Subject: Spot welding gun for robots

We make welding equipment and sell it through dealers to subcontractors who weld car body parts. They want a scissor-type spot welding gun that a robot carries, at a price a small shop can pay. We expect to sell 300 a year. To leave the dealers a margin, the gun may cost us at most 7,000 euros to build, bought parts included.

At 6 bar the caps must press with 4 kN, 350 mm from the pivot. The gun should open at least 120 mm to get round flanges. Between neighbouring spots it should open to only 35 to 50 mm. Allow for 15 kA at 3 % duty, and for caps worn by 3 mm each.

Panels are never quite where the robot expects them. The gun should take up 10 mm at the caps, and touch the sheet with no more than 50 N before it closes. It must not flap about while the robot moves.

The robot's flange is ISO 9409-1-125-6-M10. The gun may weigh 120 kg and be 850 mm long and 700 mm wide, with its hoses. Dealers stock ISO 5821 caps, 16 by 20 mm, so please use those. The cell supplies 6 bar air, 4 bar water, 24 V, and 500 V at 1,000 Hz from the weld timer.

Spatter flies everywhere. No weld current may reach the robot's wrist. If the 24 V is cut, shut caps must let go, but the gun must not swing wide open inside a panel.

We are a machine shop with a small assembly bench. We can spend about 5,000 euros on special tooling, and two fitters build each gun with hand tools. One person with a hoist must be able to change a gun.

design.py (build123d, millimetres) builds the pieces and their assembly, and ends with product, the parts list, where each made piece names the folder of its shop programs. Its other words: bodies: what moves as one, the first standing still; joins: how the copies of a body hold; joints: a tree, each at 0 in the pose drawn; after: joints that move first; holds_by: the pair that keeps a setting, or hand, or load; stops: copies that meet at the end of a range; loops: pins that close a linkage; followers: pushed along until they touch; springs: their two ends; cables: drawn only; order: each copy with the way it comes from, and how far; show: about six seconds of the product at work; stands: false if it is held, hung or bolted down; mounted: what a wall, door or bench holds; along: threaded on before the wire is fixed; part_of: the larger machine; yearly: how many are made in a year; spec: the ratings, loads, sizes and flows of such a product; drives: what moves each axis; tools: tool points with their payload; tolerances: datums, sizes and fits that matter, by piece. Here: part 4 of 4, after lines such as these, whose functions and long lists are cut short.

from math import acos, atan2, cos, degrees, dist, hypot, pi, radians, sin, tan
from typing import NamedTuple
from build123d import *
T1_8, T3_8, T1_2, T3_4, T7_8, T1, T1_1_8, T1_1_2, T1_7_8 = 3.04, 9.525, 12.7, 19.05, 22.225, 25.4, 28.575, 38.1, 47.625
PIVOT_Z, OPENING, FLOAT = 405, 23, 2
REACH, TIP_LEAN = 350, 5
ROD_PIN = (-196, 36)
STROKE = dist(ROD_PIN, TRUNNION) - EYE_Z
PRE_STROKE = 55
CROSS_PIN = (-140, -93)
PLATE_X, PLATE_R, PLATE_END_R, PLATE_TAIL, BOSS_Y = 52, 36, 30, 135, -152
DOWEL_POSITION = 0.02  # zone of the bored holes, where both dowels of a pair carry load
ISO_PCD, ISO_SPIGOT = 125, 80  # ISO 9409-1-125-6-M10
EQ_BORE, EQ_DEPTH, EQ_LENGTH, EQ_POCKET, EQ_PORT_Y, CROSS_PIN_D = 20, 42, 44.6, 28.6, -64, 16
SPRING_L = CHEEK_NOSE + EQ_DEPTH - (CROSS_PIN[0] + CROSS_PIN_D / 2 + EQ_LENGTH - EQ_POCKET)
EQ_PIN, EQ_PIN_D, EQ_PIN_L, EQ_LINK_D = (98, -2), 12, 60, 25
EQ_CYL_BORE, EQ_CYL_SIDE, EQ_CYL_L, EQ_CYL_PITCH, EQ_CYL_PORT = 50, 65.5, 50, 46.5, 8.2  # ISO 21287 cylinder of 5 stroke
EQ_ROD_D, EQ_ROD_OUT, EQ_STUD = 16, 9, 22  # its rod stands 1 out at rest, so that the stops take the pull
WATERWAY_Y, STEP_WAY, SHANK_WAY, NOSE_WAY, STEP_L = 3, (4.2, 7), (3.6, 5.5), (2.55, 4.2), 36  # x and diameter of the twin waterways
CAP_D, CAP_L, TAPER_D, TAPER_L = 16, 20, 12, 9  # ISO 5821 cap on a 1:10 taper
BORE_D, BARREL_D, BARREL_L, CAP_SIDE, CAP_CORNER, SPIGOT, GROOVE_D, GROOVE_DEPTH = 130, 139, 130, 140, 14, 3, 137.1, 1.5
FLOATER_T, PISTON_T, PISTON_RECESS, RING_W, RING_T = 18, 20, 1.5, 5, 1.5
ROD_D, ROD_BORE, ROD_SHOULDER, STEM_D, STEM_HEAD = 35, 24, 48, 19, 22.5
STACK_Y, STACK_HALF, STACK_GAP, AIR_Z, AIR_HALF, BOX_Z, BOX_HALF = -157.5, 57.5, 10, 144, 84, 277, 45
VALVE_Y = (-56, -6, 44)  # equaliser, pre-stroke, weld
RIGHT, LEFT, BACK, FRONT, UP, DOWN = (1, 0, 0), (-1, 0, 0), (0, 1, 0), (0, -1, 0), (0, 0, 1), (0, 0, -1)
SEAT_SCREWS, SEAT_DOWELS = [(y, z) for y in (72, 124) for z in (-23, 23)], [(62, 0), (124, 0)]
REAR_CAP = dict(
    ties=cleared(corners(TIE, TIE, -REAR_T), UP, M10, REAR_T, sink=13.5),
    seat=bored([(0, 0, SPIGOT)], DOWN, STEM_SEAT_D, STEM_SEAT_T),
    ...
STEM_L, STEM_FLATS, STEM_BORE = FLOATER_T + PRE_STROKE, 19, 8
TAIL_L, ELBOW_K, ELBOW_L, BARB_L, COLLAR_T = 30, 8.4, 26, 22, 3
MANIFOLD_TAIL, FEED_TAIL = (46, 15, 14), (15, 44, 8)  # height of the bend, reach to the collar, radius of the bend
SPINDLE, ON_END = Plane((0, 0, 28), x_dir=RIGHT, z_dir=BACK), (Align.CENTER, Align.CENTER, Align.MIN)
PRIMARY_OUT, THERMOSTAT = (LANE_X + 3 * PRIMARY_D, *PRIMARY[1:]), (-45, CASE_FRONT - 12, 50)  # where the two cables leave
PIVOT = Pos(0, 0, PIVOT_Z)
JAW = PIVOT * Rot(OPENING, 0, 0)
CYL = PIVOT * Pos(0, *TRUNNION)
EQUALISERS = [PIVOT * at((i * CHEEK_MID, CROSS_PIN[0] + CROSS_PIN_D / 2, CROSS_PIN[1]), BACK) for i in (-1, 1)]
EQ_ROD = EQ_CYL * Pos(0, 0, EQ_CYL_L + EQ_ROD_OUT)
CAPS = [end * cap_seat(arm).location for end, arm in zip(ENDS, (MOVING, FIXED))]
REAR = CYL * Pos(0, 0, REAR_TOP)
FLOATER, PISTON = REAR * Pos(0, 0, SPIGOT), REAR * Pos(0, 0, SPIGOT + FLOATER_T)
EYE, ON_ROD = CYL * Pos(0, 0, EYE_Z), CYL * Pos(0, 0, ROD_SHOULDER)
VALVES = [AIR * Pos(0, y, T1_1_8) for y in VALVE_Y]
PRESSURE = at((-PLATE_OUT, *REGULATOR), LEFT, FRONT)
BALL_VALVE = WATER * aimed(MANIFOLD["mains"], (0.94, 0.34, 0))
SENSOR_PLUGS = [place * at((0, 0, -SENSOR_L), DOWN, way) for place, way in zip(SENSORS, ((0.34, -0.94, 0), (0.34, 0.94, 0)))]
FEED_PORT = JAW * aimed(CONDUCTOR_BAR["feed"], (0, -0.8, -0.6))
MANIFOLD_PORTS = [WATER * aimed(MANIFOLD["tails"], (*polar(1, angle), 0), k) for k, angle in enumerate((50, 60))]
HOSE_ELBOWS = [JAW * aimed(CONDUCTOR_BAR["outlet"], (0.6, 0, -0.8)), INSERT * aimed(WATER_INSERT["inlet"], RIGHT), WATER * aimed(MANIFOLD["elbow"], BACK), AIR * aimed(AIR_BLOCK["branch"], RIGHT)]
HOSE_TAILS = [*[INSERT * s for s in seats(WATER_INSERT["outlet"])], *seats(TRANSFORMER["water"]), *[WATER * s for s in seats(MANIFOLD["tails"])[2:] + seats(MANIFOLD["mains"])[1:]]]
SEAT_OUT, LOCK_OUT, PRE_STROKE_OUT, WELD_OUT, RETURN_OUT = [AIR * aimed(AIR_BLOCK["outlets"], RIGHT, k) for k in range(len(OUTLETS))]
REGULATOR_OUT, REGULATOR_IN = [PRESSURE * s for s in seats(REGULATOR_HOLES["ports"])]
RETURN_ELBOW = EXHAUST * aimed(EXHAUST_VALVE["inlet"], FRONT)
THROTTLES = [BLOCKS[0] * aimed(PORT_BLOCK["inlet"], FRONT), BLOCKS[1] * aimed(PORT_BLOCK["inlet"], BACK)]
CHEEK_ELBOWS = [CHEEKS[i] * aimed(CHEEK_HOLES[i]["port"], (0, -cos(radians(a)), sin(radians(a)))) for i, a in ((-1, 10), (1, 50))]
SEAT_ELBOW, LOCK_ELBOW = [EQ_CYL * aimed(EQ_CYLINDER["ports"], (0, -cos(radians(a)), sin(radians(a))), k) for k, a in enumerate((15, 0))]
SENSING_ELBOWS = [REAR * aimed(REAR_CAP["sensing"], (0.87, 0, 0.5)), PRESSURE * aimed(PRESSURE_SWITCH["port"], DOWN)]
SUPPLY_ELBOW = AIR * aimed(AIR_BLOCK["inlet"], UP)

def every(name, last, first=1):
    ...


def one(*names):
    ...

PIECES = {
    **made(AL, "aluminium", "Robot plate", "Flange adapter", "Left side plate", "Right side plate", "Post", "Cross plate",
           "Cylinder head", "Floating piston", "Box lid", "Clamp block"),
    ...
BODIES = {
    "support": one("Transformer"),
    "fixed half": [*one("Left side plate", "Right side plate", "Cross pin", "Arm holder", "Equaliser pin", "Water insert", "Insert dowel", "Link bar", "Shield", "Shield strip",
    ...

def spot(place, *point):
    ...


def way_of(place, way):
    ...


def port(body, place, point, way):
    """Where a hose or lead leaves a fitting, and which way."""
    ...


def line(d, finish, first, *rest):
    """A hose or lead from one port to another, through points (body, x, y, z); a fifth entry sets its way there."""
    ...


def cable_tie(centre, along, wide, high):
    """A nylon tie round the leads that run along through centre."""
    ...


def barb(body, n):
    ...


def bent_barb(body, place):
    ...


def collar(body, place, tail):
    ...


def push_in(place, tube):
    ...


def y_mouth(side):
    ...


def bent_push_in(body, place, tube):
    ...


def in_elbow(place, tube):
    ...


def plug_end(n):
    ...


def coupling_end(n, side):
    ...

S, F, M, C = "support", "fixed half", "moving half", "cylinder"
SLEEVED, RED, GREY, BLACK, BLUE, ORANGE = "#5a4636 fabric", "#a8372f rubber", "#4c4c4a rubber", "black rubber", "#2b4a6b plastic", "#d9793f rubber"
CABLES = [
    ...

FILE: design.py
    line(16, "#7f8d62 rubber", barb(F, 1), (F, 90, 168, 366), (S, 174, 100, 350), (S, 204, -20, 341), (S, 204, -100, 350), (S, 197, -149, 325), barb(S, 4)),
    line(16, "#8a8040 rubber", bent_barb(F, HOSE_ELBOWS[1]), (F, 90, 168, 330), (S, 180, 96, 318), (S, 222, -30, 298), (S, 228, -110, 294), (S, 210, -170, 298), collar(S, MANIFOLD_PORTS[1], MANIFOLD_TAIL)),
    line(16, RED, barb(S, 2), (S, 160, 54, 80), (S, 228, -20, 160), (S, 246, -110, 250), (S, 228, -200, 294), collar(S, MANIFOLD_PORTS[0], MANIFOLD_TAIL)),
    line(16, RED, barb(S, 3), (S, 176, 88, 72), (S, 250, -20, 130), (S, 232, -160, 222), bent_barb(S, HOSE_ELBOWS[2])),
    # air: the equaliser's lock (three lines) and seat, pre-stroke, weld, return, and the pressure switch's tube
    line(14, BLACK, bent_barb(S, HOSE_ELBOWS[3]), (S, -182, -246, 34), (S, -135, -283, 12), (S, -48, -297, 14), (S, 44, -286, 32), (S, 94, -268, 90), (S, 104, -262, 165), (C, 94, -256, 250),
         (S, 96, -218, 330), (S, 106, -165, 366), (S, 116, -116, 362), bent_barb(S, CHEEK_ELBOWS[1])),
    line(8, BLUE, y_mouth(-1), (S, -121, -171, 99), (S, -112, -176, 126), (S, -128, -176, 170), (S, -134, -165, 262), (S, -123, -136, 308), bent_push_in(S, CHEEK_ELBOWS[0], 8)),
    line(8, BLUE, y_mouth(1), (S, -122, -164, 71), (S, -110, -142, 55), (S, -119, -100, 52), (S, -122, -56, 100), (S, -77, -41, 183), (S, -27, -8, 250), (S, -30, 20, 305), bent_push_in(S, LOCK_ELBOW, 8)),
    line(8, BLACK, push_in(SEAT_OUT, 8), (S, -134, -142, 85), (S, -122, -124, 65), (S, -130, -91, 59), (S, -139, -54, 99), (S, -92, -44, 180), (S, -44, -8, 240), (S, -40, 28, 292), bent_push_in(S, SEAT_ELBOW, 8)),
    line(10, BLACK, push_in(PRE_STROKE_OUT, 10), (S, -94, -117, 132), (S, 0, -83, 149), (S, 76, -110, 146), (C, 96, -165, 146), bent_push_in(C, THROTTLES[1], 10)),
    line(10, BLACK, push_in(WELD_OUT, 10), (S, -112, -133, 201), (S, -105, -96, 229), push_in(REGULATOR_IN, 10)),
    line(10, BLACK, push_in(REGULATOR_OUT, 10), (S, -90, -56, 232), (S, -78, -88, 190), (S, -92, -135, 158), bent_push_in(C, THROTTLES[0], 10)),
    line(8, BLACK, push_in(RETURN_OUT, 8), (S, -118, -158, 190), (S, -84, -118, 216), bent_push_in(C, RETURN_ELBOW, 8)),
    line(6, "#4c4c4a plastic", bent_push_in(C, SENSING_ELBOWS[0], 6), (C, 52, -277, 58), (C, 42, -274, 88), (C, 0, -274, 100), (C, -56, -274, 112), (C, -80, -230, 122), (S, -82, -150, 126), (S, -100, -80, 170), (S, -139, -63, 223),
         (S, -175, -62, 223), bent_push_in(S, SENSING_ELBOWS[1], 6)),
    # signals
    line(5, ORANGE, plug_end(1), (S, -286, -102, 290), (S, -294, -46, 274), (S, -264, -18, 265), port(S, PRESSURE, (-12, -3, 70), LEFT)),
    line(5, GREY, port(C, SENSOR_PLUGS[1], (28, 0, 13), RIGHT), (C, -96, -274, 318), (C, -90, -286, 278), (C, -58, -294, 254), (S, -10, -292, 184), coupling_end(2, -1)),
    line(5, GREY, port(C, SENSOR_PLUGS[0], (28, 0, 13), RIGHT), (C, -74, -278, 318), (C, -50, -288, 301), (S, -57, -282, 229), coupling_end(1, -1)),
    line(6, GREY, coupling_end(2, 1), (S, 10, -308, 20), (S, -70, -316, 18), (S, -160, -308, 30), (S, -242, -278, 72), (S, -310, -228, 116), (S, -352, -182, 160), (S, -350, -156, 220),
         (S, -316, -148, 278), plug_end(2)),
    line(6, BLACK, coupling_end(1, 1), (S, -78, -296, 62), (S, -112, -308, 28), (S, -162, -301, 33), (S, -239, -272, 74), (S, -305, -223, 118), (S, -344, -182, 162), (S, -340, -170, 220),
         (S, -308, -170, 278), plug_end(3)),
    line(7, ORANGE, (S, list(THERMOSTAT), list(FRONT)), (S, -88, -90, 50), (S, -96, -180, 64), (S, -100, -255, 56), (S, -126, -292, 46), (S, -164, -300, 42),
         (S, -238, -275, 82), (S, -302, -226, 126), (S, -334, -196, 168), (S, -330, -194, 222), (S, -300, -194, 280), plug_end(4)),
    *[line(5, GREY, plug_end(7 - k), (S, -298 - 6 * (2 - k), -112 - 20 * (2 - k), 240), (S, -316 - 4 * (2 - k), -90 - 6 * (2 - k), AIR_Z + VALVE_Y[k] + 24),
           port(S, VALVES[k], (-STACK_HALF - 17, 0, 80), UP)) for k in range(3)],
    cable_tie((-343, -187, 163), (-4, 5, 7), 16, 14), cable_tie((-240, -275, 76), (-8, 4, 5), 11, 11), cable_tie((-162, -303, 36), (-10, 2, 3), 11, 12),
    cable_tie((-37, -304, 15), (-10, -1, 0), 17, 11), cable_tie((-7, -302, 17), (-10, -2, -1), 16, 11), cable_tie((64, -280, 47), (7, 2, 7), 9, 8.5), cable_tie((95, -259, 237), (-1, 2, 10), 9, 8.5),
    cable_tie((185, -123, 255), (1, -1, -10), 10.5, 10), cable_tie((203, -112, 347), (-1, -10, -3), 10, 9.5)]


def put(way, travel, *copies):
    return {"put": list(copies), "from": list(way), "travel": travel}


def unit(name, way, travel, first, *steps):
    """Built aside, then put in as one."""
    return [{"group": name, "steps": [{"put": [first]}, *steps]}, put(way, travel, f"@{name}")]


def both(name, travel, count=2, inward=1):
    """The left copies, then the right ones."""
    return [put((-inward, 0, 0), travel, *every(name, count // 2)), put((inward, 0, 0), travel, *every(name, count, count // 2 + 1))]


def arm_steps(n, name, up, back):
    """Arm, holder and cap; back is the way to the other arm."""
    front = [-a for a in back]
    return [put(up, 90, f"Arm seal-{n}"), put(up, 100, f"{name} arm-1"), put(front, 60, *every("Clamp screw", 2 * n, 2 * n - 1)),
            {"put": [f"{name} arm tube-1"], "in_place": "threaded"},
            *unit(f"{name} holder", up, 70, f"{name} holder-1", put([-a for a in up], 10, f"Holder seal-{n}"), put(back, 15, f"Holder pin-{n}")), put(back, 25, f"Arm cap-{n}"),
            put(front, 40, *every("Arm cap screw", 2 * n, 2 * n - 1)), put(way_of(CAPS[n - 1], UP), 15, f"Electrode cap-{n}")]


def shunt_steps(n, way):
    """A shunt's end with its two washers and screws."""
    return [put(RIGHT, 40, f"Shunt end-{n}"), put(way, 10, *every("Spring washer", 2 * n + 4, 2 * n + 3)), put(way, 55, *every("Shunt screw", 2 * n, 2 * n - 1))]


JAW_UP, JAW_BACK, JAW_FRONT = [way_of(JAW, way) for way in (UP, BACK, FRONT)]

ORDER = [
    {"put": ["Transformer-1", *every("Transformer pad", 2)]}, put(RIGHT, 20, *every("Hose tail", 3, 2)), *both("Support side", 50), *both("Case screw", 40, 8),
    *unit("robot plate", BACK, 30, "Robot plate-1", put(FRONT, 20, *every("Robot plate dowel", 4)), put(BACK, 30, "Flange dowel-1")), put(BACK, 50, *every("Robot plate screw", 6)),
    put(RIGHT, 180, *every("Bus bar", 2)), put(UP, 10, *every("Spring washer", 4)), put(UP, 70, *every("Pad screw", 4)), *shunt_steps(1, FRONT), *shunt_steps(2, BACK),
    *unit("deck", UP, 200, "Deck-1", put(DOWN, 20, *every("Deck dowel", 2)), put(UP, 20, *every("Cheek dowel", 4))), put(UP, 50, *every("Deck screw", 6)),
    put(UP, 10, *every("Earth washer", 2)), put(UP, 25, *every("Earth screw", 2)),
    {"group": "equaliser", "steps": [{"put": one("Equaliser cylinder", "Equaliser rod")}, put(UP, 30, "Equaliser link-1"), put(LEFT, 15, "Equaliser reducer-1"), put(LEFT, 15, "Cheek tube elbow-2")]},
    put(UP, 30, "@equaliser"), put(UP, 75, *every("Equaliser screw", 4)),
    *[step for n in (1, 2) for step in ({"group": f"stop {n}", "steps": [{"put": [f"Stop screw-{n}", f"Stop buffer-{n}"]}, put(DOWN, 30, f"Stop nut-{n}")]}, put(UP, 30, f"@stop {n}"))],
    *unit("guide", UP, 40, "Cable guide-1", put(DOWN, 20, "Cable clip-1"), put(UP, 25, *every("Clip screw", 2))), put(UP, 25, *every("Guide screw", 2)),
    *unit("gun body", UP, 260, "Arm holder-1", put(DOWN, 45, "Insert dowel-1"), put(UP, 115, "Water insert-1"), put(DOWN, 20, "Hose elbow-2"), put(RIGHT, 30, "Hose tail-1"),
          *both("Holder dowel", 20, 4),
          *unit("left plate", LEFT, 40, "Left side plate-1", put(LEFT, 30, "Plate sleeve-1"), put(LEFT, 30, "Plate bush-1")), put(RIGHT, 120, "Cross pin-1"),
          *unit("yoke", RIGHT, 160, "Yoke-1", *both("Pivot sleeve", 45), *both("Yoke bush", 30), put(JAW_FRONT, 15, *every("Passage plug", 2)), put(JAW_UP, 90, "Arm dowel-1"),
                {"put": ["Lug bush-1"], "path": [[22, 0, 0], [0, -60, 0]]}, {"put": ["Lug bush-2"], "path": [[-22, 0, 0], [0, -60, 0]]}),
          *unit("right plate", RIGHT, 60, "Right side plate-1", put(RIGHT, 30, "Plate sleeve-2"), put(RIGHT, 30, "Plate bush-2")), *both("Holder screw", 50, 8),
          *[step for n, name, way in ((1, "Left", LEFT), (2, "Right", RIGHT)) for step in unit(
              f"{name} cheek", way, 40, f"{name} cheek-1", put(FRONT, 50, f"Equaliser spring-{n}"),
              *unit(f"{name} equaliser", FRONT, 55, f"Equaliser piston-{n}", put(FRONT, 20, f"Equaliser seal-{n}")))],
          put(RIGHT, 215, "Pivot pin-1"), put(UP, 30, "Pivot lock screw-1"), put(LEFT, 20, "Pivot washer-1"), put(LEFT, 45, "Pivot screw-1")),
    put(DOWN, 280, *every("Cheek screw", 4)), put(RIGHT, 115, "Equaliser pin-1"), put(LEFT, 15, "Cheek tube elbow-1"), put(RIGHT, 15, "Cheek hose elbow-1"),
    put(BACK, 30, "Link bar-1"), put(BACK, 10, *every("Spring washer", 14, 13)), put(BACK, 45, *every("Link screw", 2)), *shunt_steps(4, FRONT), put(JAW_UP, 10, *every("Bar seal", 2)),
    *unit("conductor", JAW_UP, 90, "Conductor bar-1", put(RIGHT, 15, "Gallery plug-1"), put(JAW_FRONT, 15, "Hose elbow-1"), put(RIGHT, 15, "Feed tail-1")),
    put(JAW_UP, 45, *every("Bar screw", 3)), *shunt_steps(3, JAW_BACK), put(RIGHT, 60, "Hose hook-1"), put(UP, 35, *every("Hook screw", 2)),
    put(UP, 60, "Shield-1"), put(UP, 10, *every("Shield spacer", 2)), put(UP, 20, "Shield strip-1"), put(UP, 25, *every("Shield screw", 2)),
    *arm_steps(2, "Fixed", UP, FRONT), *arm_steps(1, "Moving", JAW_UP, JAW_BACK),
    *unit("cylinder", FRONT, 200, "Rear cap-1", put(FRONT, 15, "Sensing elbow-1"), put(UP, 10, "Barrel seal-1"), put(UP, 10, "Stem seat-1"),
          *unit("floating piston", UP, 20, "Floating piston-1", put(UP, 15, "Stem seal-1"), put(UP, 15, "Piston seal-1"), put(DOWN, 10, "Guide ring-1")),
          put(UP, 40, "Stem-1"), put(UP, 100, "Barrel-1"),
          *unit("piston", UP, 130, "Rod-1", put(DOWN, 25, "Piston-1"), put(DOWN, 20, "Piston seal-2"), put(DOWN, 10, "Guide ring-2")),
          *unit("head", UP, 200, "Cylinder head-1", put(UP, 15, "Rod seal-1"), put(DOWN, 10, "Barrel seal-2"), put(BACK, 15, "Exhaust valve-1"), put(UP, 15, "Return reducer-1")),
          put(DOWN, 175, *every("Tie bolt", 4)), *unit("cross plate", UP, 150, "Cross plate-1", put(UP, 30, *every("Nose dowel", 2))),
          *unit("nose", UP, 130, "Cylinder nose-1", put(UP, 40, "Rod bush-1"), put(UP, 15, "Scraper-1"), *both("Trunnion bush", 25)),
          put(UP, 105, *every("Nose screw", 4)), put(UP, 45, "Sensor flag-1"), put(UP, 30, "Rod eye-1"), put(FRONT, 60, "Flag tab-1"), put(FRONT, 20, "Tab screw-1"),
          *[step for n, way, back in ((1, LEFT, RIGHT), (2, RIGHT, LEFT)) for step in (
              *unit(f"pipe {n}", way, 15, f"Air pipe-{n}", put(LEFT, 10, f"Pipe seal-{2 * n - 1}"), put(RIGHT, 10, f"Pipe seal-{2 * n}")),
              *unit(f"port block {n}", way, 50, f"Port block-{n}", put(DOWN, 15, f"Gallery plug-{n + 1}"), put(back, 15, f"Throttle elbow-{n}")))],
          *both("Port block screw", 45, 4), put(FRONT, 20, "Sensor rail-1"), put(FRONT, 25, *every("Rail screw", 2)), put(FRONT, 40, "Sensor bracket-1"), put(FRONT, 20, *every("Bracket screw", 4)),
          *[step for n in (1, 2) for step in ({"put": [f"Sensor nut-{n + 2}"], "from": list(FRONT), "travel": 40},
                                              *unit(f"sensor {n}", LEFT, 30, f"Sensor-{n}", put(RIGHT, 20, f"Sensor nut-{n}")))],
          put(LEFT, 15, *every("Sensor plug", 2))),
    *both("Trunnion pin", 65), *both("Trunnion screw", 25, 6), put(RIGHT, 70, "Rod pin-1"),
    *unit("top pin screw", UP, 25, "Rod pin screw-1", put(DOWN, 20, "Rod pin nut-1")), *unit("front pin screw", FRONT, 25, "Rod pin screw-2", put(BACK, 20, "Rod pin nut-2")),
    *unit("valve plate", LEFT, 120, "Valve plate-1", put(RIGHT, 20, "Clamp block-1"), put(RIGHT, 20, "Cable clamp-1"), put(RIGHT, 20, "Cable clamp-2"), put(RIGHT, 20, "Clamp cover-1"),
          put(RIGHT, 100, *every("Cable clamp screw", 2))),
    put(LEFT, 30, *every("Wing screw", 2)), put(BACK, 40, "Post-1"), put(LEFT, 105, "Post screw-1"), put(LEFT, 15, *every("Spacer", 8)),
    *unit("air block", LEFT, 45, "Air block-1", put(RIGHT, 15, "Y fitting-1", *every("Tube fitting", 2), *every("Wide tube fitting", 2)), put(DOWN, 15, "Passage plug-3"), put(UP, 15, "Passage plug-4"),
          put(DOWN, 15, "Hose elbow-4"), put(FRONT, 15, "Supply elbow-1"), put(FRONT, 15, *every("Silencer", 3)), put(BACK, 15, *every("Silencer", 6, 4))),
    put(LEFT, 50, *every("Air block screw", 4)), put(LEFT, 30, *every("Valve", 2), "Memory valve-1"), put(LEFT, 90, *every("Valve screw", 12)),
    *unit("regulator", LEFT, 40, "Regulator-1", put(RIGHT, 15, *every("Wide tube fitting", 4, 3)), put(LEFT, 15, "Pressure switch-1"), put(LEFT, 65, *every("Switch screw", 2)), put(DOWN, 15, "Sensing elbow-2")),
    put(LEFT, 45, *every("Regulator screw", 2)),
    *unit("box", LEFT, 120, "Junction box-1", put(UP, 15, *every("Blanking plug", 3))), put(LEFT, 45, *every("Box screw", 4)), put(LEFT, 10, "Box gasket-1"),
    *unit("lid", LEFT, 20, "Box lid-1", put(RIGHT, 20, *every("Socket", 7), "Robot socket-1"), put(LEFT, 15, *every("Socket nut", 8)), put(RIGHT, 10, "Board-1")),
    put(LEFT, 20, *every("Lid screw", 4)), put(LEFT, 15, *every("Plug", 7)),
    put(RIGHT, 20, *every("Post", 3, 2)), put(RIGHT, 20, "Manifold plate-1"), put(RIGHT, 105, *every("Post screw", 3, 2)),
    *unit("manifold", RIGHT, 30, "Water manifold-1", put(UP, 15, "Hose tail-4", *every("Manifold tail", 2)), put(BACK, 15, *every("Gallery plug", 5, 4)), put(DOWN, 15, *every("Hose tail", 7, 5)),
          put(DOWN, 15, *one("Ball valve", "Ball valve lever")), put(RIGHT, 15, "Hose elbow-3")),

    put(RIGHT, 50, *every("Manifold screw", 2)), put(FRONT, 30, *every("Lead coupling", 2)),
    # the adapter is screwed to the robot before it meets the gun
    put(BACK, 30, "Flange adapter-1"), put(FRONT, 50, *every("Flange screw", 4))]

# Air, 6 bar. Each valve feeds its port 4 while its coil is on, and its port 2 at rest.
#   Weld valve: 4 shuts the gun through the regulator, which sets the weld force; 2 opens it through the reducer and the quick exhaust valve,
#   which blows off what the pre-stroke pushes out of the rod's side, so that this stays within 0.4 bar of the reducer's setting.
PRESSURE_BAR, RETURN_BAR, BLOW_OFF_BAR, WELD_FORCE = 6, 2, 0.4, 4000
PISTON_AREA, ROD_AREA, STEM_AREA, EQ_CYL_AREA, EQ_ROD_AREA = [pi * d ** 2 / 4 for d in (BORE_D, ROD_D, STEM_D, EQ_CYL_BORE, EQ_ROD_D)]
THRUST = int(PRESSURE_BAR / 10 * PISTON_AREA)
PRE_THRUST = int(PRESSURE_BAR / 10 * (PISTON_AREA - STEM_AREA) - (RETURN_BAR + BLOW_OFF_BAR) / 10 * (PISTON_AREA - ROD_AREA))
EQ_PULL = int(PRESSURE_BAR / 10 * (EQ_CYL_AREA - EQ_ROD_AREA))
EQ_TRAVEL = Vector(*CROSS_PIN).rotate(Axis.Z, FLOAT).X - CROSS_PIN[0]
EQ_LIFT = Vector(*EQ_PIN).rotate(Axis.Z, FLOAT).Y - EQ_PIN[1]
EQUALISER_NAMES = ("left equaliser", "right equaliser")


def seat_tolerances(face, *inside):
    """The dowels between arm holder and side plates pass on the weld force's moment, so all stand in round holes, each pair bored in one set-up."""
    return {"general": "ISO 2768-mK", "datums": [[face, EQ_PIN[0], PLATE_R / 2], *[[inside[0], *p] for p in SEAT_DOWELS]],
            "features": [{"at": [x, *p], "size": "H7", "position": DOWEL_POSITION, "ra": 0.8} for x in inside for p in SEAT_DOWELS]}


product = {
    "name": "Robot-mounted scissor spot welding gun",
    "yearly": 300,
    "pieces": PIECES,
    "bodies": BODIES,
    "joins": [
        *[[f"{a}-{n}", f"{b}-1", "press"] for a, b, count in (("Pivot sleeve", "Yoke", 2), ("Lug bush", "Yoke", 2), ("Trunnion bush", "Cylinder nose", 2), ("Rod bush", "Cylinder nose", 1), ("Scraper", "Cylinder nose", 1),
                                                                ("Flange dowel", "Robot plate", 1), ("Robot plate dowel", "Robot plate", 4), ("Cheek dowel", "Deck", 4), ("Deck dowel", "Deck", 2),
                                                                ("Holder dowel", "Arm holder", 4), ("Equaliser pin", "Arm holder", 1), ("Nose dowel", "Cross plate", 2)) for n in range(1, count + 1)],
        ["Arm dowel-1", "Yoke-1", "press"], ["Insert dowel-1", "Arm holder-1", "press"], ["Holder pin-1", "Moving holder-1", "press"], ["Holder pin-2", "Fixed holder-1", "press"],
        *[[f"{bush}-{n}", f"{sleeve}-{n}", "press"] for bush, sleeve in (("Yoke bush", "Pivot sleeve"), ("Plate bush", "Plate sleeve")) for n in (1, 2)],
        ["Plate sleeve-1", "Left side plate-1", "press"], ["Plate sleeve-2", "Right side plate-1", "press"],
        ["Moving arm-1", "Yoke-1", "clamp"], ["Fixed arm-1", "Arm holder-1", "clamp"], ["Moving holder-1", "Moving arm-1", "clamp"], ["Fixed holder-1", "Fixed arm-1", "clamp"],
        ["Electrode cap-1", "Moving holder-1", "press"], ["Electrode cap-2", "Fixed holder-1", "press"],  # self-holding tapers, which a key lifts off
        *[[f"Stop buffer-{n}", f"Stop screw-{n}", "glue"] for n in (1, 2)],  # bonded on by the bolt's maker
        *[["Board-1", socket, "solder"] for socket in (*every("Socket", 7), "Robot socket-1")]],
    "joints": [
        {"name": "equalise", "type": "hinge", "on": S, "moves": F, "at": spot(PIVOT), "axis": RIGHT, "range": [0, FLOAT]},
        {"name": "jaw", "type": "hinge", "on": F, "moves": M, "at": spot(PIVOT), "axis": LEFT, "range": [0, OPENING]},
        {"name": "trunnion", "type": "hinge", "on": F, "moves": C, "at": spot(CYL), "axis": RIGHT},
        # The stroke ends where new caps meet; the barrel has 6.5 mm more, which takes up the arms' spring and 4 mm of wear on each cap.
        {"name": "stroke", "type": "slide", "on": C, "moves": "rod", "at": spot(CYL), "axis": UP, "range": [0, STROKE]},
        {"name": "pre-stroke", "type": "slide", "on": C, "moves": "floating piston", "at": spot(FLOATER), "axis": UP, "range": [0, PRE_STROKE], "after": {"stroke": PRE_STROKE}},
        {"name": "equaliser rod", "type": "slide", "on": S, "moves": "equaliser rod", "at": spot(EQ_ROD), "axis": UP, "range": [0, EQ_LIFT]},
        *[{"name": name, "type": "slide", "on": S, "moves": name, "at": spot(place), "axis": BACK, "range": [0, EQ_TRAVEL]} for name, place in zip(EQUALISER_NAMES, EQUALISERS)],
        {"name": "water valve", "type": "hinge", "on": S, "moves": "water lever", "at": spot(BALL_VALVE * SPINDLE.location), "axis": way_of(BALL_VALVE, FRONT), "range": [0, 90],
         "holds_by": one("Ball valve", "Ball valve lever")}],
    "stops": [
        *[{"joint": name, "at": 0, "between": one("Arm holder", "Stop buffer")} for name in ("equalise", "equaliser rod")],
        *[{"joint": name, "at": EQ_TRAVEL, "between": [f"Equaliser piston-{n}", f"{side} cheek-1"]} for n, (name, side) in enumerate(zip(EQUALISER_NAMES, ("Left", "Right")), 1)],
        {"joint": "jaw", "at": OPENING, "between": every("Electrode cap", 2)},
        {"joint": "stroke", "at": 0, "between": one("Piston", "Floating piston")},
        {"joint": "stroke", "at": STROKE, "between": every("Electrode cap", 2)},
        {"joint": "pre-stroke", "at": 0, "between": one("Floating piston", "Rear cap")},
        {"joint": "pre-stroke", "at": PRE_STROKE, "between": one("Floating piston", "Stem")}],
    "loops": [{"between": ["rod", M], "at": spot(EYE), "axis": RIGHT},
              {"type": "slot", "between": ["equaliser rod", F], "at": spot(PIVOT, 0, *EQ_PIN), "axis": RIGHT, "along": BACK}],
    "followers": [{"joint": name, "between": [f"Equaliser piston-{n}", "Cross pin-1"], "toward": -1} for n, name in enumerate(EQUALISER_NAMES, 1)],
    "springs": [{"copy": f"Equaliser spring-{n}", "from": [name, spot(place, 0, 0, EQ_LENGTH - EQ_POCKET)], "to": [S, spot(place, 0, 0, EQ_LENGTH - EQ_POCKET + SPRING_L)]}
                for n, (name, place) in enumerate(zip(EQUALISER_NAMES, EQUALISERS), 1)],
    "drives": [
        {"joint": "stroke", "by": one("Barrel", "Piston"), "rated": THRUST, "peak": THRUST, "speed": 300},
        {"joint": "pre-stroke", "by": one("Barrel", "Floating piston"), "rated": PRE_THRUST, "peak": PRE_THRUST, "speed": 300},
        {"joint": "equaliser rod", "by": one("Equaliser cylinder", "Equaliser rod"), "rated": EQ_PULL, "peak": EQ_PULL, "speed": 50}],
    "tools": [{"on": "Electrode cap-1", "at": spot(CAPS[0], 0, 0, CAP_L), "payload_kg": 0}],
    "tolerances": {"Arm holder": seat_tolerances(-PLATE_X, 8 - PLATE_X, PLATE_X - 8), "Left side plate": seat_tolerances(0, -T1 / 2), "Right side plate": seat_tolerances(0, T1 / 2)},
    "cables": CABLES,
    "order": ORDER,
    "show": [{"move": {"stroke": PRE_STROKE, "pre-stroke": PRE_STROKE}, "seconds": 1.1},
             *[{"move": {"equaliser rod": EQ_LIFT}, "seconds": 0.5}, {"move": {"stroke": STROKE}, "seconds": 0.7}, {"move": {"stroke": PRE_STROKE, "equaliser rod": 0}, "seconds": 0.8}] * 2,
             {"move": {"stroke": 0, "pre-stroke": 0}, "seconds": 1.1}],
    "stands": False,
    "mounted": one("Flange adapter"),
    "part_of": "spot welding robot",
    "spec": {
        "grams": 90000,
        "mates": [["Flange adapter-1", f"PCD {ISO_PCD}"]],
        "volts": 24,
        "work": [{"drive": "stroke", "by": "fluid", "out": "jaw", "travel": OPENING, "newtons": WELD_FORCE * REACH, "rated": THRUST}],
        "loads": [{"in": "Barrel-1", "bar": PRESSURE_BAR},
                  *[{"on": f"Electrode cap-{n}", "newtons": round(THRUST * -ROD_PIN[0] / REACH), "way": way_of(cap, DOWN), "at": spot(cap, 0, 0, CAP_L)} for n, cap in enumerate(CAPS, 1)]],
        "flows": [
            {"of": "water", "bar": 4, "in": spot(FEED_PORT, FEED_TAIL[1] + BARB_L, 0, FEED_TAIL[0]), "out": spot(HOSE_ELBOWS[0], ELBOW_L - 2, 0, ELBOW_K), "bore": NOSE_WAY[1]},
            {"of": "water", "bar": 4, "in": spot(HOSE_ELBOWS[1], ELBOW_L - 2, 0, ELBOW_K), "out": spot(HOSE_TAILS[0], 0, 0, TAIL_L - 2), "bore": NOSE_WAY[1]},
            {"of": "water", "bar": 4, "in": spot(HOSE_ELBOWS[2], ELBOW_L - 2, 0, ELBOW_K), "out": spot(HOSE_TAILS[4], 0, 0, TAIL_L - 2), "bore": 5},
            {"of": "water", "bar": 4, "in": spot(BALL_VALVE, 0, 0, 44), "out": spot(HOSE_TAILS[5], 0, 0, TAIL_L - 2), "open": {"water valve": 90}, "shut": {"water valve": 0}, "bore": 5},
            {"of": "air", "bar": RETURN_BAR, "in": in_elbow(RETURN_ELBOW, 8), "out": spot(PISTON, 40, 20, PISTON_T + 20), "bore": 4},
            {"of": "air", "bar": PRESSURE_BAR, "in": in_elbow(THROTTLES[0], 10), "out": spot(PISTON, 0, 0, STEM_L - FLOATER_T + 9), "bore": 6},
            {"of": "air", "bar": PRESSURE_BAR, "in": in_elbow(THROTTLES[1], 10), "out": spot(REAR, *REAR_CAP["pre_stroke"].spots[0]), "bore": 6},
            *[{"of": "air", "bar": PRESSURE_BAR, "in": in_elbow(SUPPLY_ELBOW, 12), "out": spot(valve, 0, 0, -2), "bore": 4} for valve in VALVES]]},
}
